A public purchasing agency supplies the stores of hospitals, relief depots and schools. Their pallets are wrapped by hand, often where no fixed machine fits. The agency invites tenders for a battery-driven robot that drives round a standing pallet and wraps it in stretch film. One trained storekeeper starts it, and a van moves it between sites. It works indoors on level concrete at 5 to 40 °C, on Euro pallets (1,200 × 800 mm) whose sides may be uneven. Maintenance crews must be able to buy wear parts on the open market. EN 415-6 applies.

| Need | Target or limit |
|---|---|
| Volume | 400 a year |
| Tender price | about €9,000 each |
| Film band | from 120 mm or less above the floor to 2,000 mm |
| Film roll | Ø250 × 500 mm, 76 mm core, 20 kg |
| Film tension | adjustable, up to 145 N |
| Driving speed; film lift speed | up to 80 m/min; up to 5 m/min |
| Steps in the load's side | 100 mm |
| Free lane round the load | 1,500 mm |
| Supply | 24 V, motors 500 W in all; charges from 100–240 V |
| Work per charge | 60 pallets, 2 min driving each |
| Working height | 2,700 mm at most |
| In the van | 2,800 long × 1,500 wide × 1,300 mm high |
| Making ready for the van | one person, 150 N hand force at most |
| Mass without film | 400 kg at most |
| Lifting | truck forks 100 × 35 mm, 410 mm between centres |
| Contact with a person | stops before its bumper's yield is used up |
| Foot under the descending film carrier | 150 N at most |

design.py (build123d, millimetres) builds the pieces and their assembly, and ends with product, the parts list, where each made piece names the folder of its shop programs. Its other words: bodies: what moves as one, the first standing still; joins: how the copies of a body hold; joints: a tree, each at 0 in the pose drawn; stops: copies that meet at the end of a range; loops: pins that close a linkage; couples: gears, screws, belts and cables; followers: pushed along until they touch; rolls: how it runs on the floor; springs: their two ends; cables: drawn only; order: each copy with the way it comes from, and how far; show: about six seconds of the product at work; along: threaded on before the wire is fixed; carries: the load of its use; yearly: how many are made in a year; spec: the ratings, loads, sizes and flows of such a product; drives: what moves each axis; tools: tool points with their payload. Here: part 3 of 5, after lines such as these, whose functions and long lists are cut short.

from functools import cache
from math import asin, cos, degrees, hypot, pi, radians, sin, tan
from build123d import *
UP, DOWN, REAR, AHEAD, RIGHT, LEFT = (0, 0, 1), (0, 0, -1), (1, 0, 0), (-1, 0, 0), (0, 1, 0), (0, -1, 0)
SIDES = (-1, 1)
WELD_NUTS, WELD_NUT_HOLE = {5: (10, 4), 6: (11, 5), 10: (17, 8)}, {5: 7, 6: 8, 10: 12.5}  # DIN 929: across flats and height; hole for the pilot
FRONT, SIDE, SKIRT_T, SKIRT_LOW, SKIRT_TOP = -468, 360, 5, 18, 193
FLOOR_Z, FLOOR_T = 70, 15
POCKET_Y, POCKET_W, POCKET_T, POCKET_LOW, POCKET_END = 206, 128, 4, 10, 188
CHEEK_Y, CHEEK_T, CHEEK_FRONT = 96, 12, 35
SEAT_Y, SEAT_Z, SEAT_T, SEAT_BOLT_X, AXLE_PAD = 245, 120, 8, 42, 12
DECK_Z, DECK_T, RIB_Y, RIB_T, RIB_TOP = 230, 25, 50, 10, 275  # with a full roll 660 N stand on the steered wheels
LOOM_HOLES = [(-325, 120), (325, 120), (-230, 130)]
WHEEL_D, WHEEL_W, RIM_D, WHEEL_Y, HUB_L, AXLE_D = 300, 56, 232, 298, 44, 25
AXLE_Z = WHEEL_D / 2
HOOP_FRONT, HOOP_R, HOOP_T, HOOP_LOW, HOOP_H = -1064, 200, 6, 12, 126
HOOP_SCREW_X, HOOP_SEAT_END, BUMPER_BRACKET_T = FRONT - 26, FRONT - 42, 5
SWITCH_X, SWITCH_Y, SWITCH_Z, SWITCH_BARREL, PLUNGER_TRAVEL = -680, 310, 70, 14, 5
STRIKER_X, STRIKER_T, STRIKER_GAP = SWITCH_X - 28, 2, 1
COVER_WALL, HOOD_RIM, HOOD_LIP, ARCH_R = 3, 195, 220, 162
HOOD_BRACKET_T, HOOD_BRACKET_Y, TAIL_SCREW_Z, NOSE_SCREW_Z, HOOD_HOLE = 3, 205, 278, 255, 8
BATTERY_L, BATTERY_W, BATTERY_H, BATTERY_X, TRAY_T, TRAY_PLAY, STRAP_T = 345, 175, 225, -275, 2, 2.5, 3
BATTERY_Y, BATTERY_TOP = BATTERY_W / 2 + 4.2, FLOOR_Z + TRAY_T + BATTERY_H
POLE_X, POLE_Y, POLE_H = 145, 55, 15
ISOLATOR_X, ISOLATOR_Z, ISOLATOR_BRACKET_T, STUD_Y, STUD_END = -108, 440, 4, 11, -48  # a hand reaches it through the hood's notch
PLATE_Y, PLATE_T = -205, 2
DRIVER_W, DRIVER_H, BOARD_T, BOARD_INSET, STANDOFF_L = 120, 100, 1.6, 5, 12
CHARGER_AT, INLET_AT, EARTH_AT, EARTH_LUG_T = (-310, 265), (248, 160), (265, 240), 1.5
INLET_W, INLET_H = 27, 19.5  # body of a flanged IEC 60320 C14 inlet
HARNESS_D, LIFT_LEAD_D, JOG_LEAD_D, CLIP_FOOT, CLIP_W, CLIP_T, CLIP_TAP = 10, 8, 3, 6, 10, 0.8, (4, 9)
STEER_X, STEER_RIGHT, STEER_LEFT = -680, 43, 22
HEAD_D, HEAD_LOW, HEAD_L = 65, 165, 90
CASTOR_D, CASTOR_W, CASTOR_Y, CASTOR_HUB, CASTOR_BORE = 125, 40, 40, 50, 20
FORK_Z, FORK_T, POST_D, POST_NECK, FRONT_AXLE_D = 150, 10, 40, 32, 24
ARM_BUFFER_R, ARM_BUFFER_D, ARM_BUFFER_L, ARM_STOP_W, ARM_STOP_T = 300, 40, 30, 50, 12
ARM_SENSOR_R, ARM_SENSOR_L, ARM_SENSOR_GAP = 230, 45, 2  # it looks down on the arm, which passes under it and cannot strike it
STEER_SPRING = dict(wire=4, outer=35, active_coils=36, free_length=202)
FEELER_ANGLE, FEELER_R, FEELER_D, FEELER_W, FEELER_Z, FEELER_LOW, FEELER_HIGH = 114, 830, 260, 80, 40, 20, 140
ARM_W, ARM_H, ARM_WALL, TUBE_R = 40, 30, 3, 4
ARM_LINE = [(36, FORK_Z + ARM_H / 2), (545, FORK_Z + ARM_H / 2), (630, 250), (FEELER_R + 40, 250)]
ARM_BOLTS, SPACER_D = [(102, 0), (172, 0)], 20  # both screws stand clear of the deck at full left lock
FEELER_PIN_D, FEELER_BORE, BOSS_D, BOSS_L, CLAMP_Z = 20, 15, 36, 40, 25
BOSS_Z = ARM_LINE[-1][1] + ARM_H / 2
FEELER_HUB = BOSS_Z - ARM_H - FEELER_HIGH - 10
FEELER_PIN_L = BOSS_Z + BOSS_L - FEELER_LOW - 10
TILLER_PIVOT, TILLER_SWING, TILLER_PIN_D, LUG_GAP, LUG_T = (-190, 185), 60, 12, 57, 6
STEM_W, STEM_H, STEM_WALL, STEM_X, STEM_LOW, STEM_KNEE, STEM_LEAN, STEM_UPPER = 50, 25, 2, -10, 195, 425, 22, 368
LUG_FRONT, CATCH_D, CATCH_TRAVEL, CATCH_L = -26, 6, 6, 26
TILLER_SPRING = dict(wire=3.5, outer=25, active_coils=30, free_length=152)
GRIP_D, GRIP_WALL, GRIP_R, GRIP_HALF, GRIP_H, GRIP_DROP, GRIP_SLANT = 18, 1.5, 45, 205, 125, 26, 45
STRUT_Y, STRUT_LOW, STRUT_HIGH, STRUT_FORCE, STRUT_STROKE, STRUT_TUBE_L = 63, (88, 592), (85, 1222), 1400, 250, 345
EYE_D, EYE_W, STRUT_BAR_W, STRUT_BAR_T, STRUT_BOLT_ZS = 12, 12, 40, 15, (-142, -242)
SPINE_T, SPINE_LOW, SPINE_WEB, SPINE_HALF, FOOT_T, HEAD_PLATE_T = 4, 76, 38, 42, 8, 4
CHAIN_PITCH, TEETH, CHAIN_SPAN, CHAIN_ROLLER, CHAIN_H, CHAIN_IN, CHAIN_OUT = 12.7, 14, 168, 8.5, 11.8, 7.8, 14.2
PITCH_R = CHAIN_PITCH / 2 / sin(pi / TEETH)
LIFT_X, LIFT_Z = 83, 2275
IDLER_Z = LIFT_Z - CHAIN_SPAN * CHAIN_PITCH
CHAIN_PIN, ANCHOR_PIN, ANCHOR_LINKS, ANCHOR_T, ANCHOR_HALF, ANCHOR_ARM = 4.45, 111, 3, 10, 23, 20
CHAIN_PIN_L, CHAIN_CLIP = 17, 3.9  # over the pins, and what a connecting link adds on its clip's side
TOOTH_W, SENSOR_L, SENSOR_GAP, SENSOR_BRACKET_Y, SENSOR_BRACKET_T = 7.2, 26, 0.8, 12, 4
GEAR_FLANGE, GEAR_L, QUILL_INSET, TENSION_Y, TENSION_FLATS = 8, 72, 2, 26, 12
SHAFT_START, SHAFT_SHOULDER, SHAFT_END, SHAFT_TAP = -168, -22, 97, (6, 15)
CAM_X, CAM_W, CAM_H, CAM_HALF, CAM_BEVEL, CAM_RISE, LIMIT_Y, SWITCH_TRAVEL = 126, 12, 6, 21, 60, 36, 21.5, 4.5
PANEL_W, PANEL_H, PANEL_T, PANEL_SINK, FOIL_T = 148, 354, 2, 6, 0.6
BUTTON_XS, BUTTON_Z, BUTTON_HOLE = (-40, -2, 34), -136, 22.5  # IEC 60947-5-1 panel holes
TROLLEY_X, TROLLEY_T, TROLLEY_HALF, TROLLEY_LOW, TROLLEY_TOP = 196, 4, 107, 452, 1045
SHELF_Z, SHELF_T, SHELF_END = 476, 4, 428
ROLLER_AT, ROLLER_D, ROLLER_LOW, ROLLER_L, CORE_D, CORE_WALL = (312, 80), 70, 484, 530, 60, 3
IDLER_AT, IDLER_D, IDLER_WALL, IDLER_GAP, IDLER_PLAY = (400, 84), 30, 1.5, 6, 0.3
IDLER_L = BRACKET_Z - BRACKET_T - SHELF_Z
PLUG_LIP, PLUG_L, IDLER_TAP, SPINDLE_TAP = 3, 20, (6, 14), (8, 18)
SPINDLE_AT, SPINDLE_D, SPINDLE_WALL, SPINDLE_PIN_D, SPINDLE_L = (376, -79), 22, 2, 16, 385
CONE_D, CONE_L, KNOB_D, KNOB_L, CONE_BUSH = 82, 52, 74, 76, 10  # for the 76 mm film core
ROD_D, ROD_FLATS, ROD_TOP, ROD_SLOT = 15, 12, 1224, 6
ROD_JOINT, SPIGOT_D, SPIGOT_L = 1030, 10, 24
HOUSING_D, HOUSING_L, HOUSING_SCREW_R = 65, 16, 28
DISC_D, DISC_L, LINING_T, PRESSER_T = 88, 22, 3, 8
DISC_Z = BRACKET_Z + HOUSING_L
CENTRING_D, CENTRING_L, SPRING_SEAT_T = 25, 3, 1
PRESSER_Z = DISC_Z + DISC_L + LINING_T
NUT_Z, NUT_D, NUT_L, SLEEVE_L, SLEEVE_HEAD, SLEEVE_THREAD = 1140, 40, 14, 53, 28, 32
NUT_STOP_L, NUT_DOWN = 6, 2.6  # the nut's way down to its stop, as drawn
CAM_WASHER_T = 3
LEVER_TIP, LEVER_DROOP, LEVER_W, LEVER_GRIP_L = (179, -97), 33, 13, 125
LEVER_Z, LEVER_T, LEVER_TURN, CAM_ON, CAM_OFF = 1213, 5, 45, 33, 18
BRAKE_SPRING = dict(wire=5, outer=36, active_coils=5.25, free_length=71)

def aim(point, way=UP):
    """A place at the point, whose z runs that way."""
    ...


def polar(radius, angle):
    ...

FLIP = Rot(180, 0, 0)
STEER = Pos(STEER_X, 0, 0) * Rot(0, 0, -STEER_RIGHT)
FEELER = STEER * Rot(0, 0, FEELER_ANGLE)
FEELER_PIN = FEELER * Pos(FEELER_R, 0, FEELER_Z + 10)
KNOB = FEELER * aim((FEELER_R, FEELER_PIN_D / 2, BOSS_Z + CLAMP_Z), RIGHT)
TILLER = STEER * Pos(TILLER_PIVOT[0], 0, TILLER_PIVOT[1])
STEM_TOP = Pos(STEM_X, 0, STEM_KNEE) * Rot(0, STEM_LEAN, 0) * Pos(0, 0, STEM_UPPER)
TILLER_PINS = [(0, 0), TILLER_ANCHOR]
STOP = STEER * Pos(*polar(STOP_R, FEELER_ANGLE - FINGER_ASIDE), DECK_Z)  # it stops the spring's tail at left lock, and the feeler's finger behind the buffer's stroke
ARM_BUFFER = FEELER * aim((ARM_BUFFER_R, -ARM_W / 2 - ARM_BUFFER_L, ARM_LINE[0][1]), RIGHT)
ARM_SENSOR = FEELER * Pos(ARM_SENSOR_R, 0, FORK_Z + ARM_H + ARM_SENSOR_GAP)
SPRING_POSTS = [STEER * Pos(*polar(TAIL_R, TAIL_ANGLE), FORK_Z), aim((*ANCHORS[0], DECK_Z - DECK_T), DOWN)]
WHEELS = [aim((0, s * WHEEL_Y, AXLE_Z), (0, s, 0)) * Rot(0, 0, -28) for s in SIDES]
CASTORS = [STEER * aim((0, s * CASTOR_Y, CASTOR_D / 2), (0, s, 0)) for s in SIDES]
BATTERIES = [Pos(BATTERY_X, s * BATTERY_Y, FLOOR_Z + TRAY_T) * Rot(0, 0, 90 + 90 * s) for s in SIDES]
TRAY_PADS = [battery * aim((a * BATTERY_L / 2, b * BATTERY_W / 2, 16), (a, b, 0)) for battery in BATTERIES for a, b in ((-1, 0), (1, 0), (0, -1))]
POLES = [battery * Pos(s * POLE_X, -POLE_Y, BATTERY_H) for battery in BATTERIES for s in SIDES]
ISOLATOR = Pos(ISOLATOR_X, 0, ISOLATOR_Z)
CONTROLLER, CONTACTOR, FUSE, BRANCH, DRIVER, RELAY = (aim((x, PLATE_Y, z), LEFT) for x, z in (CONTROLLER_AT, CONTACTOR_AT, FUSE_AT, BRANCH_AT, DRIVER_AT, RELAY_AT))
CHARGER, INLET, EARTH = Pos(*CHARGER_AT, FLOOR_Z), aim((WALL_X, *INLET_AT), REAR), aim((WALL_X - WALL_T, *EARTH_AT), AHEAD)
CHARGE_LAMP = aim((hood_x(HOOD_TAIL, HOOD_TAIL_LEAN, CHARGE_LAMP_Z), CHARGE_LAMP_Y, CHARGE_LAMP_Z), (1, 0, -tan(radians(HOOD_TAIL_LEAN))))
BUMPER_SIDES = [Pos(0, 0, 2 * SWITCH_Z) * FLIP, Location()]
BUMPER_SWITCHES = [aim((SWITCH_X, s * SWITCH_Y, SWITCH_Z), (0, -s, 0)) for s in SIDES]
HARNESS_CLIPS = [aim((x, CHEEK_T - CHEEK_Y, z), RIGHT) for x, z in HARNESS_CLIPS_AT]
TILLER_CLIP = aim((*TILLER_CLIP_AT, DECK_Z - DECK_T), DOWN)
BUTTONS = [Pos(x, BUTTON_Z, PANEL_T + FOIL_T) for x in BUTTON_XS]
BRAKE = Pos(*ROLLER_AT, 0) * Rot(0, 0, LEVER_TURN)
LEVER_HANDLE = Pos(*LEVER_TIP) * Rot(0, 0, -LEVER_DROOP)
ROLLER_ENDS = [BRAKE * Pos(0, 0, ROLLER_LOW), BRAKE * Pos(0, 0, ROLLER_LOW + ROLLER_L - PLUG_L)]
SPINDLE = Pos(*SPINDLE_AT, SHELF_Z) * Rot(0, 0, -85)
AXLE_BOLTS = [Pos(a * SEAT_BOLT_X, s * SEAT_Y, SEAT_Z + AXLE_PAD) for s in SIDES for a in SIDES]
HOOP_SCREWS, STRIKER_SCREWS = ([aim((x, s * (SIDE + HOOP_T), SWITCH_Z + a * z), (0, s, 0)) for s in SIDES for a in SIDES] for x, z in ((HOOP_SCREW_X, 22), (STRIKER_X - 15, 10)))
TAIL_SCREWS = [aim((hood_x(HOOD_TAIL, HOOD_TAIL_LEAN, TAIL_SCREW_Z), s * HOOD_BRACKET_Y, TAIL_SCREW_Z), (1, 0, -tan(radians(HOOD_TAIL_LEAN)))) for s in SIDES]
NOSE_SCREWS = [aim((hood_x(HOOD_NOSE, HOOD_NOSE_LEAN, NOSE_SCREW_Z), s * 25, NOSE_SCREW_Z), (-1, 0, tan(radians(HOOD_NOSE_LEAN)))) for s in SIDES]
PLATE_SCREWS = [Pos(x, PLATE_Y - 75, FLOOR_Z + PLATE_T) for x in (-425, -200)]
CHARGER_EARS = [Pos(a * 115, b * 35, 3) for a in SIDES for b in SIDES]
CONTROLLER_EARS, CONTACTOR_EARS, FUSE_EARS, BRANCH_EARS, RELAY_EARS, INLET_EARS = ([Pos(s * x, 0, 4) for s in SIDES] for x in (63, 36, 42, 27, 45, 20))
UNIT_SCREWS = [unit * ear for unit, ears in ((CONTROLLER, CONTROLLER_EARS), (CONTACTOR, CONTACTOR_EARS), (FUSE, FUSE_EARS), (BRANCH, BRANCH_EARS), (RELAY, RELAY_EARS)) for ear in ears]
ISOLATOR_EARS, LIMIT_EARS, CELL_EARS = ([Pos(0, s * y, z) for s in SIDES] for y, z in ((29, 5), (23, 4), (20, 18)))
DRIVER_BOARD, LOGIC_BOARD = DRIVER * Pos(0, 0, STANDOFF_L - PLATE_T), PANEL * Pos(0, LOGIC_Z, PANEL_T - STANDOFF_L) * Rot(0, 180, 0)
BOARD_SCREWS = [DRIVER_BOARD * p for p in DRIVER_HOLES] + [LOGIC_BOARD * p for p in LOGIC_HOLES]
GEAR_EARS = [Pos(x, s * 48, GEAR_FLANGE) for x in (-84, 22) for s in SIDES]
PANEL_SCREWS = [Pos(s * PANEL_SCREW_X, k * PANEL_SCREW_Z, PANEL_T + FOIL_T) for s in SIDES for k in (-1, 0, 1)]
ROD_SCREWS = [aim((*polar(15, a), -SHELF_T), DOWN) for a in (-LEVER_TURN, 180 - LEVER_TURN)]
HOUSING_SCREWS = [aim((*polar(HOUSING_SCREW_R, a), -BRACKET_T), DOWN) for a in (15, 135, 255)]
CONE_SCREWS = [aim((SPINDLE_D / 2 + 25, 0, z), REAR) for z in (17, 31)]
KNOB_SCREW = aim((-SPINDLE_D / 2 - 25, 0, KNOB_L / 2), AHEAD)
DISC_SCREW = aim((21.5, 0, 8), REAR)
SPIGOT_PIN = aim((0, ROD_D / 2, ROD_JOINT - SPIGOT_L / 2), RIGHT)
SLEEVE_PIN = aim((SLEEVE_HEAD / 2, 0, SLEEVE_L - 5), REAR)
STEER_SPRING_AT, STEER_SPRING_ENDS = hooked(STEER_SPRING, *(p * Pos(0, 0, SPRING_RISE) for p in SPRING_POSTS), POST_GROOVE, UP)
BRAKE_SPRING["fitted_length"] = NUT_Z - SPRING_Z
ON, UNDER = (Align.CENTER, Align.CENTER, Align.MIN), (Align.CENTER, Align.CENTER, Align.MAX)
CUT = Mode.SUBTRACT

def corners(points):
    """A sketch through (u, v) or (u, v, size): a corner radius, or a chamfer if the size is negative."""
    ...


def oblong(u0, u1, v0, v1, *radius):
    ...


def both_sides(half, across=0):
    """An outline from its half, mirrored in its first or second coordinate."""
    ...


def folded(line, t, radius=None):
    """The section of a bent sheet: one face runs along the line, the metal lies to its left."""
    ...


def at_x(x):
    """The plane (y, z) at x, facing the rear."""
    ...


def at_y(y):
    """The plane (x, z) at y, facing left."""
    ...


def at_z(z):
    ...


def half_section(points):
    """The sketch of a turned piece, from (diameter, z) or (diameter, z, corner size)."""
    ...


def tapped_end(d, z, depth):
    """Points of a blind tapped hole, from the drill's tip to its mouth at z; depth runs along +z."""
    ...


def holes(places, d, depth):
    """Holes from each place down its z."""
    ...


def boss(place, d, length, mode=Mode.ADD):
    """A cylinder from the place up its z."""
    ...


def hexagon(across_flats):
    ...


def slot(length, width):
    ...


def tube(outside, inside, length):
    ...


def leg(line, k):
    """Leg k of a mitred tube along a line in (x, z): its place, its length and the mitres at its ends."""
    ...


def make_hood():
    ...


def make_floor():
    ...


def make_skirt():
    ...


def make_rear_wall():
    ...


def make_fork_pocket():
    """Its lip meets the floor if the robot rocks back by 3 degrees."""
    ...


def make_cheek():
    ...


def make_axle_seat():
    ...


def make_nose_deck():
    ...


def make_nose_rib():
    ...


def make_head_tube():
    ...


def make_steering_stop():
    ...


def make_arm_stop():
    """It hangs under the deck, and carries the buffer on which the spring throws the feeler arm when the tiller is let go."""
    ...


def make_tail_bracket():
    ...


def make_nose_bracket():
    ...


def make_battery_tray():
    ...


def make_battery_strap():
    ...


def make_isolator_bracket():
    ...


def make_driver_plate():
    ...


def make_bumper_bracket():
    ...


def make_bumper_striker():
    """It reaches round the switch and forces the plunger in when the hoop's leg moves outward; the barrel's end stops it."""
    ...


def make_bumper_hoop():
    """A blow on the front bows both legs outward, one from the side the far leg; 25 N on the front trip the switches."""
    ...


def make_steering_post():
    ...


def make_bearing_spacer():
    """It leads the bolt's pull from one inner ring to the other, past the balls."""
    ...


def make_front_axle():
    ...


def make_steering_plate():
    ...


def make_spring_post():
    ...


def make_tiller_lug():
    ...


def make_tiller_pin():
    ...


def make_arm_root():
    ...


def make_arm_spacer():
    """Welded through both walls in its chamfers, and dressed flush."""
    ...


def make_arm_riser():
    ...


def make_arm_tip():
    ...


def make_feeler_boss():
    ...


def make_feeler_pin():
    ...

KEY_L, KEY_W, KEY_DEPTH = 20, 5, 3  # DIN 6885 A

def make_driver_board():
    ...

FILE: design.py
ROD_FLAT_FROM, ROD_SLOT_FROM = PRESSER_Z - 4, LEVER_Z - CAM_ON - CAM_WASHER_T - 10


def make_brake_rod():
    with BuildPart() as rod:
        low, floor = SHELF_Z + 2, ROD_JOINT - SPIGOT_L - 1
        revolve(half_section([(0, low), (ROD_D, low), (ROD_D, ROD_JOINT), (SPIGOT_D, ROD_JOINT), (SPIGOT_D, floor), (0, floor - 0.3 * SPIGOT_D)]))
        holes([SPIGOT_PIN], 4, ROD_D)
    return rod.part


def turned_stem():
    with BuildPart() as rod:
        low, spigot = ROD_JOINT - SPIGOT_L, SPIGOT_D - 0.1
        revolve(half_section([(0, low), (spigot, low, -0.5), (spigot, ROD_JOINT), (ROD_D - 0.04, ROD_JOINT), (ROD_D - 0.04, ROD_TOP, -0.5), (0, ROD_TOP)]))
    return rod.part


def make_brake_stem():
    with BuildPart() as rod:
        add(turned_stem())
        holes([SPIGOT_PIN], 4, ROD_D)
        for s in SIDES:
            extrude(at_x(s * ROD_FLATS / 2) * oblong(-ROD_D, ROD_D, ROD_FLAT_FROM, ROD_TOP), s * 3, mode=CUT)
        extrude(at_x(0) * Pos(0, ROD_TOP) * slot(2 * (ROD_TOP - ROD_SLOT_FROM), ROD_SLOT), ROD_D, both=True, mode=CUT)
        holes([aim((0, ROD_D, LEVER_Z), RIGHT)], 6, 2 * ROD_D)
    return rod.part


def make_rod_foot():
    with BuildPart() as foot:
        top = ROLLER_LOW - SHELF_Z
        revolve(half_section([(ROD_D + 0.1, 0), (45, 0, -0.5), (45, top - 1.5, -0.5), (20, top - 1.5), (20, top), (ROD_D + 0.1, top)]))
        holes(ROD_SCREWS, 6, 14)
    return foot.part


def make_roller_core():
    return tube(CORE_D, CORE_D - 2 * CORE_WALL, ROLLER_L - 2 * PLUG_LIP)


def make_roller_rubber():
    return tube(ROLLER_D, CORE_D + 0.1, ROLLER_L - 2 * PLUG_LIP)


def end_plug(d, wall, bearing, length):
    seat, width = bearing_seat(bearing)
    with BuildPart() as plug:
        spigot = d - 2 * wall - 0.1
        revolve(half_section([(seat, 0, -0.3), (d, 0, -0.5), (d, PLUG_LIP), (spigot, PLUG_LIP), (spigot, length, -0.5), (seat - 4, length), (seat - 4, width), (seat, width)]))
    return plug.part


def make_roller_plug():
    return end_plug(CORE_D, CORE_WALL, "6002", PLUG_L)


NECK_SEAT = DISC_Z - 12 - ROLLER_ENDS[1].position.Z
NECK_L, NECK_FLAT, NECK_FLAT_L = NECK_SEAT + 31, 11.5, 16


def make_roller_neck():
    seat, width = bearing_seat("6002")
    with BuildPart() as neck:
        spigot, lip, journal = CORE_D - 2 * CORE_WALL - 0.1, PLUG_L - PLUG_LIP, bearing_journal("6005")[0]
        revolve(half_section([(seat, 0, -0.3), (spigot, 0, -0.5), (spigot, lip), (CORE_D, lip), (CORE_D, PLUG_L, -0.5), (30, PLUG_L), (30, NECK_SEAT), (journal, NECK_SEAT),
                              (journal, NECK_L, -0.5), (ROD_D + 1, NECK_L), (ROD_D + 1, width + 1), (seat - 4, width + 1), (seat - 4, width), (seat, width)]))
        extrude(at_x(NECK_FLAT) * oblong(-10, 10, NECK_L - NECK_FLAT_L, NECK_L), 3, mode=CUT)
    return neck.part


def make_bearing_housing():
    seat, width = bearing_seat("6005")
    with BuildPart() as housing:
        revolve(half_section([(seat - 6, 0), (HOUSING_D, 0, -0.5), (HOUSING_D, HOUSING_L, -1), (seat, HOUSING_L, -0.5), (seat, HOUSING_L - width), (seat - 6, HOUSING_L - width)]))
        holes(HOUSING_SCREWS, 4, 24)
    return housing.part


def make_brake_disc():
    with BuildPart() as disc:
        revolve(half_section([(25.04, 0, -0.3), (31, 0), (31, 1.5), (44, 1.5, -0.5), (44, 15), (DISC_D, 15, -1), (DISC_D, DISC_L, -0.5), (25.04, DISC_L)]))
        holes([DISC_SCREW * Pos(0, 0, 1)], 6, 14)
    return disc.part


def make_brake_lining():
    return tube(DISC_D - 4, 50, LINING_T)


def make_pressure_plate():
    with BuildPart() as plate:
        Cylinder(DISC_D / 2 + 1, PRESSER_T, align=ON)
        with BuildSketch():
            Circle(ROD_D / 2 + 0.15)
            Rectangle(ROD_FLATS + 0.3, 2 * ROD_D, mode=Mode.INTERSECT)
        extrude(amount=PRESSER_T, mode=CUT)
    return plate.part


def make_brake_sleeve():
    """Its pin runs in the stem's slot, so that it stands still when the nut is turned."""
    with BuildPart() as sleeve:
        neck = SLEEVE_THREAD + 4
        revolve(half_section([(ROD_D + 0.1, 0), (20, 0, -1), (20, SLEEVE_THREAD), (18, SLEEVE_THREAD), (18, neck), (SLEEVE_HEAD, neck),
                              (SLEEVE_HEAD, SLEEVE_L, -0.5), (ROD_D + 0.1, SLEEVE_L)]))
        holes([SLEEVE_PIN], 4, SLEEVE_HEAD)
    return sleeve.part


def make_cam_washer():
    """The lever's cam bears on it. Its bridge passes through the stem's slot, and keeps the cam out of the sleeve's bore."""
    with BuildPart() as washer:
        Cylinder(SLEEVE_HEAD / 2, CAM_WASHER_T, align=ON)
        with BuildSketch():
            Circle(ROD_D / 2 + 0.25)
            Rectangle(ROD_FLATS + 0.5, SLEEVE_HEAD, mode=Mode.INTERSECT)
            Rectangle(SLEEVE_HEAD, ROD_SLOT - 0.5, mode=CUT)
        extrude(amount=CAM_WASHER_T, mode=CUT)
    return washer.part


def make_brake_nut():
    with BuildPart() as nut:
        revolve(half_section([(20, -CENTRING_L), (CENTRING_D, -CENTRING_L, -1.5), (CENTRING_D, 0), (NUT_D, 0, -1), (NUT_D, NUT_L, -1), (20, NUT_L)]))
    return nut.part


def make_nut_stop():
    """It is bonded on the sleeve's thread, under the nut, where 145 N is measured in the film."""
    return tube(CENTRING_D, 20, NUT_STOP_L)


def make_spring_seat():
    with BuildPart() as seat:
        bore, flange = ROD_D + 0.5, BRAKE_SPRING["outer"] + 1
        revolve(half_section([(bore, -SPRING_SEAT_T), (flange, -SPRING_SEAT_T), (flange, 0), (CENTRING_D, 0), (CENTRING_D, 5 * CENTRING_L, -0.5), (bore, 5 * CENTRING_L)]))
    return seat.part


def make_brake_lever():
    """Its two flats set the brake on and off; the corner between them keeps either. Finger and hook are its stops."""
    with BuildPart() as lever:
        stop = SLEEVE_HEAD / 2 + 0.1
        outline = [(-CAM_ON - 3, 30, 3), *[(*tuple((LEVER_HANDLE * Pos(u, s * LEVER_W / 2)).position)[:2], r) for u, s, r in ((-222, 1, 12), (0, 1, 6), (0, -1, 6), (-160, -1, 14))],
                   (25, -24, 5), (24, -45, 3), (stop, -45, 2), (stop, -CAM_ON),
                   (-CAM_OFF, -CAM_ON, 7), (-CAM_OFF, 22, 3), (4 - CAM_ON, 22, 3), (4 - CAM_ON, stop), (-CAM_ON - 3, stop)]
        extrude(at_y(0) * corners(outline), LEVER_T / 2, both=True)
        holes([aim((0, LEVER_T / 2, 0), RIGHT)], 6.3, LEVER_T)
    return lever.part


def make_idler_tube():
    return tube(IDLER_D, IDLER_D - 2 * IDLER_WALL, IDLER_L - 2 * (IDLER_GAP + PLUG_LIP))


def make_idler_plug():
    return end_plug(IDLER_D, IDLER_WALL, "6900", 14)


def make_idler_spacer():
    return tube(13.5, 10.2, IDLER_GAP - IDLER_PLAY)


def tie_rod(d, length, thread, depth):
    with BuildPart() as rod:
        revolve(half_section([*tapped_end(thread, 0, depth), (d, 0), (d, length), *tapped_end(thread, length, -depth)[::-1]]))
    return rod.part


def make_idler_shaft():
    return tie_rod(10, IDLER_L, *IDLER_TAP)


def make_spindle_pin():
    return tie_rod(SPINDLE_PIN_D, SPINDLE_L, *SPINDLE_TAP)


THRUST_T = 2
KNOB_Z, KNOB_BUSH = SPINDLE_L - KNOB_L - 0.5, 20


def make_spindle_tube():
    return tube(SPINDLE_D, SPINDLE_D - 2 * SPINDLE_WALL, KNOB_Z + KNOB_L - THRUST_T - CONE_BUSH - KNOB_BUSH)


def make_roll_cone():
    with BuildPart() as cone:
        bush, seat = SPINDLE_PIN_D + 0.5, SPINDLE_D + 0.1
        revolve(half_section([(bush, 0), (CONE_D, 0, -1), (CONE_D, 14, 20), (52, CONE_L, 6), (seat, CONE_L, -0.5), (seat, CONE_BUSH), (bush, CONE_BUSH)]))
        holes([p * Pos(0, 0, 8) for p in CONE_SCREWS], 6, 36)
    return cone.part


def make_roll_knob():
    with BuildPart() as knob:
        bush, seat, floor = SPINDLE_PIN_D + 0.5, SPINDLE_D + 0.1, KNOB_L - KNOB_BUSH
        revolve(half_section([(seat, 0, -0.5), (52, 0, 6), (KNOB_D, 18, 20), (KNOB_D, 48, 25), (42, KNOB_L, 8), (bush, KNOB_L), (bush, floor), (seat, floor)]))
        holes([KNOB_SCREW * Pos(0, 0, 8)], 6, 36)
    return knob.part


def coil(sizes):
    return tube(sizes["outer"], sizes["outer"] - 2 * sizes["wire"], sizes["fitted_length"])


def make_steering_spring():
    return coil(STEER_SPRING)


def make_tiller_spring():
    return coil(TILLER_SPRING)


def make_brake_spring():
    return coil(BRAKE_SPRING)


# ---------------------------------------------------------------- standard parts

# bore, outside, width, outside of the inner ring
BEARINGS = {"6000": (10, 26, 8, 15.1), "6002": (15, 32, 9, 20.4), "6005": (25, 47, 12, 32), "6201": (12, 32, 10, 18.4), "6205": (25, 52, 15, 33.6), "6900": (10, 22, 6, 13.8)}
# head across, head height, key
BUTTON_HEADS = {3: (5.7, 1.65, 2), 4: (7.6, 2.2, 2.5), 5: (9.5, 2.75, 3), 6: (10.5, 3.3, 4), 8: (14, 4.4, 5), 10: (17.5, 5.5, 6)}
CAP_HEADS = {4: (7, 4, 3), 6: (10, 6, 5), 8: (13, 8, 6), 10: (16, 10, 8)}
# by the shoulder: thread, its length, head across, head height, key
SHOULDER_SCREWS = {6: (5, 9.5, 10, 4.5, 3), 12: (10, 14, 18, 9, 6)}
# across flats, bolt head, nut
HEXAGONS = {4: (7, 2.8, 3.2), 5: (8, 3.5, 4.7), 6: (10, 4, 5.2), 8: (13, 5.3, 6.8), 10: (16, 6.4, 8.4), 12: (18, 7.5, 10.8)}
NYLON_COLLARS = {4: 1.8, 5: 1.5, 6: 1.8, 8: 2.4, 12: 3.6}


@cache
def button_screw(d, length):
    head, height, key = BUTTON_HEADS[d]
    with BuildPart() as screw:
        revolve(half_section([(0, -length), (d, -length, -0.5), (d, 0), (head, 0), (head, 0.15 * height), (0.9 * head, 0.4 * height), (1.2 * key, height), (0, height)]))
        extrude(at_z(height) * hexagon(key), -0.6 * height, mode=CUT)
    return screw.part


@cache
def cap_screw(d, length):
    head, height, key = CAP_HEADS[d]
    with BuildPart() as screw:
        revolve(half_section([(0, -length), (d, -length, -0.5), (d, 0), (head, 0), (head, height, -0.5), (0, height)]))
        extrude(at_z(height) * hexagon(key), -0.55 * height, mode=CUT)
    return screw.part


def shoulder_screw(d, length):
    size, tail, head, height, key = SHOULDER_SCREWS[d]
    with BuildPart() as screw:
        shoulder, end = d - 0.03, -length - tail
        revolve(half_section([(0, end), (size, end, -0.5), (size, -length), (shoulder, -length), (shoulder, 0), (head, 0), (head, height, -0.5), (0, height)]))
        extrude(at_z(height) * hexagon(key), -0.55 * height, mode=CUT)
    return screw.part


@cache
def hex_bolt(d, length):
    with BuildPart() as bolt:
        extrude(hexagon(HEXAGONS[d][0]), HEXAGONS[d][1])
        revolve(half_section([(0, -length), (d, -length, -0.6), (d, 0), (0, 0)]))
    return bolt.part


@cache
def set_screw(d, length):
    with BuildPart() as screw:
        revolve(half_section([(0, -length), (d, -length, -0.6), (d, 0), (0, 0)]))
        extrude(hexagon(d / 2), -d / 2, mode=CUT)
    return screw.part


@cache
def hex_nut(d, height=None, collar=0):
    with BuildPart() as nut:
        extrude(hexagon(HEXAGONS[d][0]), height or HEXAGONS[d][2])
        if collar:
            boss(Pos(0, 0, HEXAGONS[d][2]), 1.3 * d, collar)
        Hole(d / 2)
    return nut.part


def lock_nut(d):
    return hex_nut(d, collar=NYLON_COLLARS[d])


@cache
def weld_nut(d):
    with BuildPart() as nut:
        extrude(hexagon(WELD_NUTS[d][0]), WELD_NUTS[d][1])
        boss(FLIP, WELD_NUT_HOLE[d] - 0.08, 0.7)
        Hole(d / 2)
    return nut.part


def clinch_nut():
    return round_part((4, -0.9), (5.4, -0.9), (5.4, 0), (7.9, 0), (7.9, 2), (4, 2))


def spring_pin(d, length):
    tight = d + 0.09  # free, a coiled pin is 0.3 over its hole
    return round_part((d / 3, 0), (tight, 0, -d / 10), (tight, length, -d / 10), (d / 3, length))


def bearing_seat(name, sliding=False):
    """Diameter and depth of an N7 seat, an M7 seat for the thin ring of a 69 series bearing, or a sliding G7 seat."""
    return BEARINGS[name][1] + (0.02 if sliding else -0.01 if name.startswith("69") else -0.02), BEARINGS[name][2]


def bearing_journal(name):
    """Diameter and length of an m5 journal."""
    return BEARINGS[name][0] + 0.01, BEARINGS[name][2]


def inner_ring(name):
    bore, _, width, ring = BEARINGS[name]
    with BuildPart() as race:
        revolve(half_section([(bore, 0, -0.3), (ring, 0), (ring, width), (bore, width, -0.3)]))
    return race.part


def outer_ring(name):
    _, outside, width, ring = BEARINGS[name]
    with BuildPart() as race:
        revolve(half_section([(ring + 0.1, 0), (outside, 0, -0.3), (outside, width, -0.3), (ring + 0.1, width)]))
    return race.part


def round_part(*points):
    with BuildPart() as piece:
        revolve(half_section(list(points)))
    return piece.part


def parallel_key(length, width, height):
    with BuildPart() as key:
        extrude(slot(length, width), height)
    return key.part


def make_circlip():
    with BuildPart() as clip:
        with BuildSketch():
            with Locations((0.5, 0)):
                Circle(9.6)
            add(oblong(-11.4, -6, -4.5, 4.5, 1.5))
            Circle(7.6, mode=CUT)
            add(oblong(-12, 0, -1, 1), mode=CUT)
        extrude(amount=1)
        holes([Pos(-9.4, s * 2.7, 1) for s in SIDES], 1.7, 1)
    return clip.part


def cable_clip(inner, outer):
    """A one-sided clip whose back bears on two cables of these diameters."""
    with BuildPart() as clip:
        tip, slope = CLIP_FOOT + inner + outer, (inner - outer) / 2
        line = [(-CLIP_W / 2, 0), (CLIP_FOOT, 0), (CLIP_FOOT, inner + slope - 0.2), (tip, outer - slope - 0.2), (tip, CLIP_T)]
        extrude(at_y(0) * folded(line, CLIP_T), CLIP_W / 2, both=True)
        holes([Pos(0, 0, CLIP_T)], 4.5, CLIP_T)
    return clip.part


def grommet(d, t):
    return round_part((d - 5, 2, 1), (d + 5, 2, 1), (d + 5, 0), (d, 0), (d, -t), (d + 2, -t), (d - 0.5, -t - 2), (d - 5, -t - 2, 1))


def rubber_buffer(d, length):
    return round_part((0, -20), (8, -20), (8, 0), (d, 0), (d, length, 2), (0, length))


def make_gland():
    with BuildPart() as gland:
        revolve(half_section([(0, -8), (16, -8), (16, 1), (15.2, 1), (15.2, 5.5), (21.2, 5.5), (21.2, 19), (15.2, 25), (0, 25)]))
        extrude(hexagon(19), 3.5)
        Hole(4.5)
    return gland.part


def make_conduit_fitting():
    with BuildPart() as fitting:
        revolve(half_section([(0, -10), (16, -10), (16, 0), (19, 0), (19, 7), (23, 9), (23, 32, -1), (16.2, 32), (16.2, 12), (0, 12)]))
        extrude(hexagon(20), 5)
        Hole(5.5)
    return fitting.part


# ---------------------------------------------------------------- bought units

MOTOR_AT = (-28, 262)


def make_transaxle():
    with BuildPart() as axle:
        end = WHEEL_Y - 16
        boss(aim((0, -end, AXLE_Z), RIGHT), 50, 2 * end)
        with BuildSketch(at_y(190)):
            with Locations((0, AXLE_Z)):
                Circle(72)
            with Locations(MOTOR_AT):
                Circle(58)
            add(corners([(-68, AXLE_Z), (68, AXLE_Z + 20), (MOTOR_AT[0] + 54, MOTOR_AT[1] + 18), (MOTOR_AT[0] - 56, MOTOR_AT[1])]))
        extrude(amount=80)
        boss(aim((0, 190, AXLE_Z), RIGHT), 84, 22)
        boss(aim((MOTOR_AT[0], 110, MOTOR_AT[1]), LEFT), 108, 180)  # motor
        boss(aim((MOTOR_AT[0], -70, MOTOR_AT[1]), LEFT), 86, 48)  # brake and pulse sensor
        with Locations((MOTOR_AT[0], -30, MOTOR_AT[1] + 48)):
            Box(44, 50, 24, align=ON)  # terminal box
        with Locations(*[(0, s * SEAT_Y, SEAT_Z) for s in SIDES]):
            Box(110, 40, AXLE_PAD, align=ON)
            Box(56, 40, 34, align=ON)
        holes(AXLE_BOLTS, 9, AXLE_PAD)
        holes([aim((0, s * end, AXLE_Z), (0, s, 0)) for s in SIDES], AXLE_D + 0.1, 60.1)
    return axle.part


WHEEL_KEY = aim((AXLE_D / 2 - 4, 0, HUB_L / 2), REAR)


def make_half_shaft():
    with BuildPart() as shaft:
        revolve(half_section([(0, -76), (AXLE_D, -76), (AXLE_D, -15.9), (32, -15.9), (32, 0), (AXLE_D, 0), (AXLE_D, HUB_L - 0.5, -1), (12, HUB_L - 0.5),
                              (12, HUB_L + 20, -1), (0, HUB_L + 20)]))
        extrude(WHEEL_KEY * slot(32, 8), 7, mode=CUT)
    return shaft.part

def make_wheel_centre():
    with BuildPart() as wheel:
        face = WHEEL_W + 2
        revolve(half_section([(AXLE_D + 0.04, 0, -1), (56, 0), (60, 12), (RIM_D - 18, 12), (RIM_D - 14, 2), (RIM_D, 2), (RIM_D, face), (RIM_D - 12, face, 2),
                              (RIM_D - 22, 18, 4), (78, 18, 4), (70, HUB_L, 3), (AXLE_D + 0.04, HUB_L)]))
        for angle in range(0, 360, 60):
            loft([Rot(0, 0, angle) * (at_x(r) * corners(both_sides([(half + 5, 16), (half, HUB_L - 4, 4)]))) for r, half in ((28, 9), (RIM_D / 2 - 4, 14))])
            extrude(Rot(0, 0, angle + 30) * (at_x(70) * corners(both_sides([(5, 16), (3, 26, 2)]))), RIM_D / 2 - 74)
        extrude(oblong(0, AXLE_D / 2 + 3.3, -4, 4), HUB_L, mode=CUT)
    return wheel.part


def tyre(inside, outside, z, width, radius):
    return round_part((inside, z), (outside, z, radius), (outside, z + width, radius), (inside, z + width))


def make_castor_wheel():
    low, high = (CASTOR_HUB - CASTOR_W) / 2, (CASTOR_HUB + CASTOR_W) / 2
    return round_part((28.1, 1), (56, 1), (60, 19), (92, 19), (98, low), (CASTOR_D, low, 5), (CASTOR_D, high, 5), (98, high), (92, CASTOR_HUB - 19),
                      (60, CASTOR_HUB - 19), (56, CASTOR_HUB - 1), (28.1, CASTOR_HUB - 1))


def make_feeler_rim():
    return round_part((26.1, 1), (42, 1), (42, 27), (116, 27), (128, -4), (150, -6), (150, 66), (128, 64), (116, 33), (42, 33), (42, 78), (26.1, 78))


def wheel_sleeve(bore, outside, length):
    return round_part((bore, 0, -0.5), (outside, 0), (outside, length), (bore, length, -0.5))


def make_tube_plug():
    with BuildPart() as plug:
        with BuildSketch():
            RectangleRounded(ARM_W, ARM_H, TUBE_R)
        extrude(amount=4)
        with BuildSketch():
            RectangleRounded(ARM_W - 2 * ARM_WALL, ARM_H - 2 * ARM_WALL, 2)
        extrude(amount=-12)
    return plug.part


def make_lever_grip():
    with BuildPart() as grip:
        extrude(corners(both_sides([(-LEVER_GRIP_L, LEVER_W / 2 + 1.5), (1.5, LEVER_W / 2 + 1.5, 7.5)], 1)), LEVER_T / 2 + 1.5, both=True)
        fillet(grip.edges().filter_by(Plane.XY), 1)
        extrude(corners(both_sides([(-LEVER_GRIP_L, LEVER_W / 2), (0, LEVER_W / 2, 6)], 1)), LEVER_T / 2, both=True, mode=CUT)
    return grip.part


def make_clamp_knob():
    with BuildPart() as knob:
        revolve(half_section([(0, 0), (8, 0, -0.6), (8, 20), (16, 20), (18, 32), (40, 32, 2), (40, 44, 4), (0, 44)]))
        holes([Pos(*polar(23, a), 44) for a in range(0, 360, 60)], 14, 12)
    return knob.part


def make_battery():
    with BuildPart() as battery:
        with BuildSketch():
            RectangleRounded(BATTERY_L, BATTERY_W, 8)
        extrude(amount=BATTERY_H)
        fillet(battery.edges().group_by(Axis.Z)[0], 3)
        for s in SIDES:
            boss(Pos(s * POLE_X, -POLE_Y, BATTERY_H), 18, POLE_H)
            for x in (48, 90, 132):
                boss(Pos(s * x, 30, BATTERY_H), 26, 6)
    return battery.part


def make_tray_pad():
    """It takes up the scatter of the battery's case, and is drawn as squeezed."""
    with BuildPart() as pad:
        Box(120, 20, TRAY_PLAY, align=ON)
    return pad.part


def cased_unit(w, h, height, ears, hole, fins=0):
    """A case on a base plate with screw ears."""
    with BuildPart() as unit:
        with BuildSketch():
            RectangleRounded(2 * ears[-1].position.X + 14, h, 4)
        extrude(amount=ears[-1].position.Z)
        with BuildSketch():
            RectangleRounded(w, h, 5)
        extrude(amount=height)
        if fins:
            with Locations((0, 0, height)), GridLocations(0, h / (fins + 1), 1, fins):
                Box(w, 5, 10, align=UNDER, mode=CUT)
        holes(ears, hole, 4)
    return unit.part


def make_isolator():
    with BuildPart() as switch:
        revolve(half_section([(0, -32), (40, -32, 3), (40, 0), (22, 0), (22, 25, 2), (0, 25)]))
        extrude(oblong(-24, 24, -36, 36, 14), ISOLATOR_EARS[0].position.Z)
        extrude(at_y(0) * corners(both_sides([(7, 25), (7, 32), (25, 36, 4), (25, 50, 5)])), 4, both=True)
        for s in SIDES:
            boss(Pos(0, s * STUD_Y, STUD_END), 10, 16)
        holes(ISOLATOR_EARS, 5.5, 5)
    return switch.part


def make_mains_inlet():
    with BuildPart() as inlet:
        extrude(oblong(-INLET_W / 2, INLET_W / 2, -INLET_H / 2, INLET_H / 2, 2), -24)
        extrude(corners(both_sides(both_sides([(15, 11.2, 3), (25, 4, 3)], 1))), 4)
        extrude(at_z(4) * corners(both_sides([(12.25, -8.25, 2), (12.25, 8.25, -4.5)])), -17, mode=CUT)  # IEC 60320 C14
        for x, y in ((-7, -2), (0, 2), (7, -2)):
            extrude(at_z(-13) * oblong(x - 1, x + 1, y - 2, y + 2), 12 if x else 15)
        holes(INLET_EARS, 3.4, 4)
    return inlet.part


def make_bumper_switch():
    with BuildPart() as switch:
        extrude(oblong(-14, 36, -10, 10, 2), -28)
        add(tube(12, 7.1, SWITCH_BARREL))
    return switch.part


def make_tiller_catch():
    """Its pin springs in behind the heel of the lowered tiller; pulled out and turned, it stays out."""
    with BuildPart() as body:
        boss(Pos(), 12, CATCH_L)
        extrude(at_z(CATCH_L) * hexagon(14), -6)
        Hole(CATCH_D / 2 + 0.05)
    return body.part


def make_catch_pin():
    knob = CATCH_L + CATCH_TRAVEL
    return round_part((0, 0), (CATCH_D, 0, -0.5), (CATCH_D, knob), (14, knob), (14, knob + 10), (25, knob + 14), (25, knob + 20, 3), (0, knob + 20))


def strut_half(d, length, bore=0):
    """Rod or tube of a gas spring, from its eye up z."""
    with BuildPart() as half:
        extrude(at_y(0) * corners(both_sides([(EYE_D, -EYE_D, EYE_D - 1), (EYE_D, 10), (4, 32)])), EYE_W / 2 - 0.2, both=True)
        boss(Pos(0, 0, 30), d, length - 30)
        holes([aim((0, EYE_W / 2, 0), RIGHT)], EYE_D + 0.1, EYE_W)
        if bore:
            holes([Pos(0, 0, length)], bore, STRUT_STROKE + 30)
    return half.part


def make_gearmotor():
    with BuildPart() as motor:
        extrude(oblong(-94, 32, -58, 58, 8), GEAR_FLANGE)
        boss(Pos(), 70, GEAR_L)
        extrude(oblong(-62, -10, -56, 44, 8), GEAR_L - 2)
        boss(aim((-34, -56, 46), LEFT), 80, 172)
        boss(aim((-34, -228, 46), LEFT), 56, 14)
        boss(Pos(), 25.1, GEAR_L, CUT)
        holes(GEAR_EARS, 6.6, GEAR_FLANGE)
    return motor.part


def make_gearmotor_output():
    with BuildPart() as quill:
        add(tube(25, 14, GEAR_L - 2 * QUILL_INSET))
        extrude(oblong(0, 9.3, -KEY_W / 2, KEY_W / 2), GEAR_L, mode=CUT)
    return quill.part


def sprocket(bore, hub):
    with BuildPart() as wheel:
        with BuildSketch():
            Circle(PITCH_R + 2.4)
            with PolarLocations(PITCH_R, TEETH):
                Circle(CHAIN_ROLLER / 2 + 0.05, mode=CUT)
        extrude(amount=TOOTH_W / 2, both=True)
        boss(Pos(0, 0, hub[0]), 41, hub[1] - hub[0])
        Hole(bore / 2)
    return wheel.part


SPROCKET_SCREW = aim((20, 0, -14), REAR)


def make_drive_sprocket():
    with BuildPart() as wheel:
        add(sprocket(16, (SHAFT_SHOULDER, TOOTH_W / 2)))
        chamfer(wheel.edges().group_by(Axis.Z)[0].sort_by(SortBy.RADIUS)[0], 0.5)
        extrude(oblong(0, 10.3, -KEY_W / 2, KEY_W / 2), 30, both=True, mode=CUT)
        holes([SPROCKET_SCREW * Pos(0, 0, 3)], 6, 13)
    return wheel.part


def make_chain():
    span, wrap = LIFT_Z - IDLER_Z, TEETH // 2
    half = [Vector(polar(PITCH_R, 180 + 180 * k / wrap)) for k in range(wrap)] + [Vector(PITCH_R, k * CHAIN_PITCH) for k in range(CHAIN_SPAN)]
    pins = half + [Vector(0, span) - p for p in half]
    links = [Plane((a + b) / 2, x_dir=b - a).location for a, b in zip(pins, pins[1:] + pins[:1])]
    plate_t, start, end = (CHAIN_OUT - CHAIN_IN) / 4, wrap + ANCHOR_PIN, wrap + ANCHOR_PIN + ANCHOR_LINKS
    with BuildPart() as plate:
        with BuildSketch():
            SlotCenterToCenter(CHAIN_PITCH, CHAIN_H)
        extrude(amount=plate_t / 2, both=True)
    with BuildPart() as chain:
        with Locations(*[link * Pos(0, 0, s * (CHAIN_IN / 2 + plate_t * (0.5 + k % 2))) for k, link in enumerate(links) if not start <= k < end for s in SIDES]):
            add(plate)
        with Locations(*pins[:start], *pins[end + 1:]):
            Cylinder(CHAIN_ROLLER / 2, CHAIN_IN)
            Cylinder(CHAIN_PIN / 2, CHAIN_PIN_L)
        with Locations(pins[start], pins[end]), Locations((0, 0, CHAIN_CLIP / 2)):
            Cylinder(CHAIN_PIN / 2, CHAIN_PIN_L + CHAIN_CLIP)
    return chain.part


CAM_RUN = CAM_X - CAM_W / 4 - SPINE_WEB - SPINE_T


def make_switch_roller():
    with BuildPart() as plunger:
        boss(Pos(-10.5, 0, CAM_RUN - 2.5), 10, 5)
        boss(aim((-8, 0, CAM_RUN), REAR), 4, 12)
    return plunger.part


def make_limit_switch():
    with BuildPart() as switch:
        extrude(oblong(-10, 10, -29, 29, 2), 4)
        extrude(oblong(-9, 10, -15, 15, 2), 56)
        extrude(oblong(-1, 10, -9, 9, 2), CAM_RUN + 7)
        holes([aim((-1, 0, CAM_RUN), AHEAD)], 4.1, 10)
        holes(LIMIT_EARS, 4.5, 4)
    return switch.part


def make_photocell():
    with BuildPart() as cell:
        extrude(oblong(-11, 11, -29, 29, 3), 18)
        boss(Pos(0, 0, 18), 16, 2)
        holes(CELL_EARS, 4.5, 18)
    return cell.part


KEYS = [(x, y, 26) for y in (138, 92, -70) for x in (-35, 0, 35)] + [(s * x, y, 24) for x, y in ((31, 56), (26, 22)) for s in SIDES] + [(0, 46, 20), (0, -24, 62)]


def make_keypad():
    with BuildPart() as keypad:
        with BuildSketch():
            RectangleRounded(PANEL_W, PANEL_H, 4)
        extrude(amount=FOIL_T)
        for x, y, w in KEYS:
            extrude(Pos(x, y) * corners(both_sides([(w / 2 - 2, -14, 3), (w / 2 + 1, 14, 3)])), FOIL_T + 1)
        holes([Pos(0, 0, -PANEL_T) * p for p in PANEL_SCREWS], 4.5, FOIL_T)
        holes([Pos(0, 0, -PANEL_T) * p for p in BUTTONS], BUTTON_HOLE, FOIL_T)
    return keypad.part


def make_stop_label():
    with BuildPart() as label:
        extrude(oblong(-19, 19, -24, 26, 2), 1)
        Hole(BUTTON_HOLE / 2)
    return label.part


def make_key_switch():
    with BuildPart() as switch:
        revolve(half_section([(0, -46), (22, -46), (22, 0), (29, 0), (28, 10, 2), (0, 10)]))
        extrude(at_x(0) * corners(both_sides([(4, 10), (4, 15), (11, 18, 3), (11, 32, 6)])), 1.2, both=True)
    return switch.part


if __name__ == "__main__":
    def each(places, piece, lift=0):
        return [place * Pos(0, 0, lift) * piece for place in places]

    sideways = lambda y: [Pos(0, s * y, 0) for s in SIDES]
    behind = lambda places, grip: [p * Pos(0, 0, -grip) * FLIP for p in places]
    inward = lambda places: behind(places, TROLLEY_T)
    head_seats = [Pos(STEER_X, 0, z) for z in (HEAD_LOW, HEAD_LOW + HEAD_L - BEARINGS["6205"][2])]
    axle_ends = [p * Pos(0, 0, CASTOR_HUB) for p in CASTORS] + [STEER * Pos(0, 0, HEAD_LOW + HEAD_L)]
    pin_ends = [FEELER_PIN * FLIP, FEELER_PIN * Pos(0, 0, FEELER_PIN_L), SPINDLE * Pos(0, 0, SPINDLE_L)]
    handle = TILLER * STEM_TOP
    grips = [handle * Plane((0, s * STEM_W / 2, -GRIP_DROP), x_dir=(0, s, 0), z_dir=(s, 0, 0)).location for s in SIDES]
    cone, knob, disc = SPINDLE * Pos(0, 0, THRUST_T), SPINDLE * Pos(0, 0, KNOB_Z), BRAKE * Pos(0, 0, DISC_Z)
    strap, sleeve = Pos(BATTERY_X, 0, BATTERY_TOP), BRAKE * Pos(0, 0, LEVER_Z - CAM_ON - CAM_WASHER_T - SLEEVE_L)

    assembly = Compound(children=[
        Location() * make_floor(),  # Floor-1
        Location() * make_skirt(),  # Skirt-1
        Location() * make_rear_wall(),  # Rear wall-1
        *each(sideways(POCKET_Y), make_fork_pocket()),  # Fork pocket
        *each(sideways(CHEEK_Y - CHEEK_T / 2), make_cheek()),  # Cheek
        *each(sideways(SEAT_Y), make_axle_seat()),  # Axle seat
        Location() * make_nose_deck(),  # Nose deck-1
        *each(sideways(RIB_Y), make_nose_rib()),  # Nose rib
        head_seats[0] * make_head_tube(),  # Head tube-1
        STOP * FLIP * make_steering_stop(),  # Steering stop-1
        ARM_BUFFER * make_arm_stop(),  # Arm stop-1
        ARM_BUFFER * rubber_buffer(ARM_BUFFER_D, ARM_BUFFER_L),  # Arm buffer-1
        ARM_SENSOR * tube(8, 0, ARM_SENSOR_L),  # Arm sensor-1
        ARM_SENSOR * Pos(0, 0, DECK_Z - DECK_T - 4 - ARM_SENSOR.position.Z) * hex_nut(8, 4),  # Arm sensor nut-1
        *each(sideways(HOOD_BRACKET_Y), make_tail_bracket()),  # Tail bracket
        Location() * make_nose_bracket(),  # Nose bracket-1
        *each(BUMPER_SIDES, make_bumper_bracket()),  # Bumper bracket
        Pos(BATTERY_X, 0, FLOOR_Z) * make_battery_tray(),  # Battery tray-1
        Location() * make_bumper_hoop(),  # Bumper hoop-1
        *each([aim((FRONT, *p), AHEAD) for p in LOOM_HOLES], grommet(16, SKIRT_T)),  # Skirt grommet
        *each(HARNESS_CLIPS, cable_clip(HARNESS_D, LIFT_LEAD_D)),  # Harness clip
        TILLER_CLIP * cable_clip(JOG_LEAD_D, JOG_LEAD_D),  # Tiller clip-1
        *each(HARNESS_CLIPS + [TILLER_CLIP], button_screw(4, 8), CLIP_T),  # Clip screw
        *each(HOOP_SCREWS + TAIL_SCREWS + NOSE_SCREWS, tube(18, 6.4, 1.6)),  # Cover washer
        *each(HOOP_SCREWS, button_screw(6, 20), 1.6),  # Hoop screw
        *each(behind(HOOP_SCREWS, HOOP_T + BUMPER_BRACKET_T), lock_nut(6)),  # Hoop nut
        *each(BUMPER_SWITCHES, make_bumper_switch()),  # Bumper switch
        *each(BUMPER_SWITCHES, round_part((0, 0), (7, 0), (7, SWITCH_BARREL, 2), (0, SWITCH_BARREL)), PLUNGER_TRAVEL),  # Bumper plunger
        *each(BUMPER_SWITCHES, hex_nut(12, 6), BUMPER_BRACKET_T),  # Switch nut
        *each(BUMPER_SIDES, make_bumper_striker()),  # Bumper striker
        *each(STRIKER_SCREWS, button_screw(4, 16)),  # Striker screw
        *each(behind(STRIKER_SCREWS, HOOP_T + STRIKER_T), lock_nut(4)),  # Striker nut
        Location() * make_hood(),  # Hood-1
        CHARGE_LAMP * round_part((0, -12), (8, -12), (8, 0), (11, 0), (10, 2), (6, 2), (6, 5, 2.5), (0, 5)),  # Charge lamp-1
        CHARGE_LAMP * FLIP * Pos(0, 0, COVER_WALL) * hex_nut(8, 4),  # Lamp nut-1
        *each(TAIL_SCREWS + NOSE_SCREWS, button_screw(6, 16), 1.6),  # Hood screw
        *each(behind(TAIL_SCREWS + NOSE_SCREWS, COVER_WALL + HOOD_BRACKET_T), weld_nut(6)),  # Hood nut

        Location() * make_transaxle(),  # Transaxle-1
        *each(AXLE_BOLTS, cap_screw(8, 20)),  # Transaxle screw
        *each(WHEELS, make_half_shaft()),  # Half shaft
        *each([p * WHEEL_KEY for p in WHEELS], parallel_key(32, 8, 7)),  # Wheel key
        *each(WHEELS, make_wheel_centre()),  # Wheel centre
        *each(WHEELS, tyre(RIM_D, WHEEL_D, 2, WHEEL_W, 14)),  # Drive tyre
        *each(WHEELS, tube(37, 13, 3), HUB_L),  # Wheel washer
        *each(WHEELS, lock_nut(12), HUB_L + 3),  # Wheel nut

        *each(TRAY_PADS, make_tray_pad()),  # Tray pad
        *each(BATTERIES, make_battery()),  # Battery
        *each(POLES, round_part((17.4, 0), (26, 0), (26, POLE_H + 4, 4), (12, POLE_H + 9), (8, POLE_H + 9), (8, POLE_H), (17.4, POLE_H))),  # Pole boot
        strap * make_battery_strap(),  # Battery strap-1
        Location() * make_isolator_bracket(),  # Isolator bracket-1
        ISOLATOR * make_isolator(),  # Isolator-1
        *each([ISOLATOR * p for p in ISOLATOR_EARS], button_screw(5, 10)),  # Isolator screw
        Pos(BATTERY_X, 0, FLOOR_Z - FLOOR_T + 260) * round_part((0, -260), (8, -260, -0.6), (8, 0), (0, 0)),  # Battery rod-1
        strap * Pos(0, 0, STRAP_T) * lock_nut(8),  # Battery nut-1
        CHARGER * cased_unit(210, 110, 70, CHARGER_EARS, 6.6, fins=8),  # Charger-1
        *each([CHARGER * p for p in CHARGER_EARS] + PLATE_SCREWS, button_screw(6, 12)),  # Floor screw
        INLET * make_mains_inlet(),  # Mains inlet-1
        *each([INLET * p for p in INLET_EARS], button_screw(3, 10)),  # Inlet screw
        EARTH * tube(10, 5.3, EARTH_LUG_T),  # Earth lug-1
        EARTH * Pos(0, 0, EARTH_LUG_T) * button_screw(5, 10),  # Earth screw-1
        Location() * make_driver_plate(),  # Driver plate-1
        CONTROLLER * cased_unit(112, 76, 40, CONTROLLER_EARS, 4.5, fins=6),  # Traction controller-1
        CONTACTOR * cased_unit(56, 48, 56, CONTACTOR_EARS, 4.5),  # Contactor-1
        FUSE * cased_unit(70, 30, 28, FUSE_EARS, 4.5),  # Fuse holder-1
        BRANCH * cased_unit(40, 20, 22, BRANCH_EARS, 4.5),  # Branch fuse-1
        RELAY * cased_unit(76, 45, 100, RELAY_EARS, 4.5),  # Safety relay-1
        *each(behind(UNIT_SCREWS, 4 + PLATE_T), clinch_nut()),  # Plate nut
        *each(UNIT_SCREWS, button_screw(4, 8)),  # Unit screw
        DRIVER_BOARD * make_driver_board(),  # Driver board-1
        *each(BOARD_SCREWS, tube(4.2, 3, STANDOFF_L), -BOARD_T - STANDOFF_L),  # Standoff
        *each(BOARD_SCREWS, button_screw(3, 10)),  # Board screw

        *each(head_seats, outer_ring("6205")),  # Steering bearing outer
        *each(head_seats, inner_ring("6205")),  # Steering bearing inner
        head_seats[0] * Pos(0, 0, BEARINGS["6205"][2]) * make_bearing_spacer(),  # Bearing spacer-1
        STEER * make_steering_post(),  # Steering post-1
        STEER * aim((0, 0, CASTOR_D / 2), RIGHT) * make_front_axle(),  # Front axle-1
        STEER * make_steering_plate(),  # Steering plate-1
        *each(CASTORS, make_castor_wheel()),  # Front wheel
        *each(CASTORS, wheel_sleeve(CASTOR_BORE, 28, CASTOR_HUB)),  # Front wheel sleeve
        *each(axle_ends, tube(30, 10.5, 2.5)),  # Axle washer
        *each(axle_ends, hex_bolt(10, 20), 2.5),  # Axle bolt
        *each(SPRING_POSTS, make_spring_post()),  # Spring post
        SPRING_POSTS[0] * FLIP * Pos(0, 0, FORK_T) * cap_screw(8, 20),  # Post screw-1
        SPRING_POSTS[1] * FLIP * Pos(0, 0, DECK_T) * cap_screw(8, 35),  # Deck screw-1
        STEER_SPRING_AT * make_steering_spring(),  # Steering spring-1

        FEELER * leg(ARM_LINE, 0)[0] * make_arm_root(),  # Arm root-1
        FEELER * leg(ARM_LINE, 1)[0] * make_arm_riser(),  # Arm riser-1
        FEELER * leg(ARM_LINE, 2)[0] * make_arm_tip(),  # Arm tip-1
        FEELER * aim((ARM_LINE[3][0], 0, ARM_LINE[3][1]), REAR) * make_tube_plug(),  # Tube plug-1
        *each([FEELER * Pos(*p, FORK_Z + ARM_H) for p in ARM_BOLTS], button_screw(10, 40)),  # Arm screw
        *each([FEELER * Pos(*p, FORK_Z) for p in ARM_BOLTS], make_arm_spacer()),  # Arm spacer
        FEELER * Pos(FEELER_R, 0, BOSS_Z) * make_feeler_boss(),  # Feeler boss-1
        KNOB * make_clamp_knob(),  # Clamp knob-1
        FEELER_PIN * make_feeler_pin(),  # Feeler pin-1
        FEELER_PIN * wheel_sleeve(FEELER_BORE, 26, FEELER_HUB),  # Feeler sleeve-1
        FEELER_PIN * make_feeler_rim(),  # Feeler rim-1
        FEELER_PIN * tyre(150, FEELER_D, -10, FEELER_W, 28),  # Feeler tyre-1
        *each(pin_ends, tube(24, 8.4, 2)),  # Pin washer
        *each(pin_ends, button_screw(8, 16), 2),  # Pin screw

        *each([TILLER * p for p in sideways((LUG_GAP + LUG_T) / 2)], make_tiller_lug()),  # Tiller lug
        *each([TILLER * aim((x, 0, z), RIGHT) for x, z in TILLER_PINS], make_tiller_pin()),  # Tiller pin
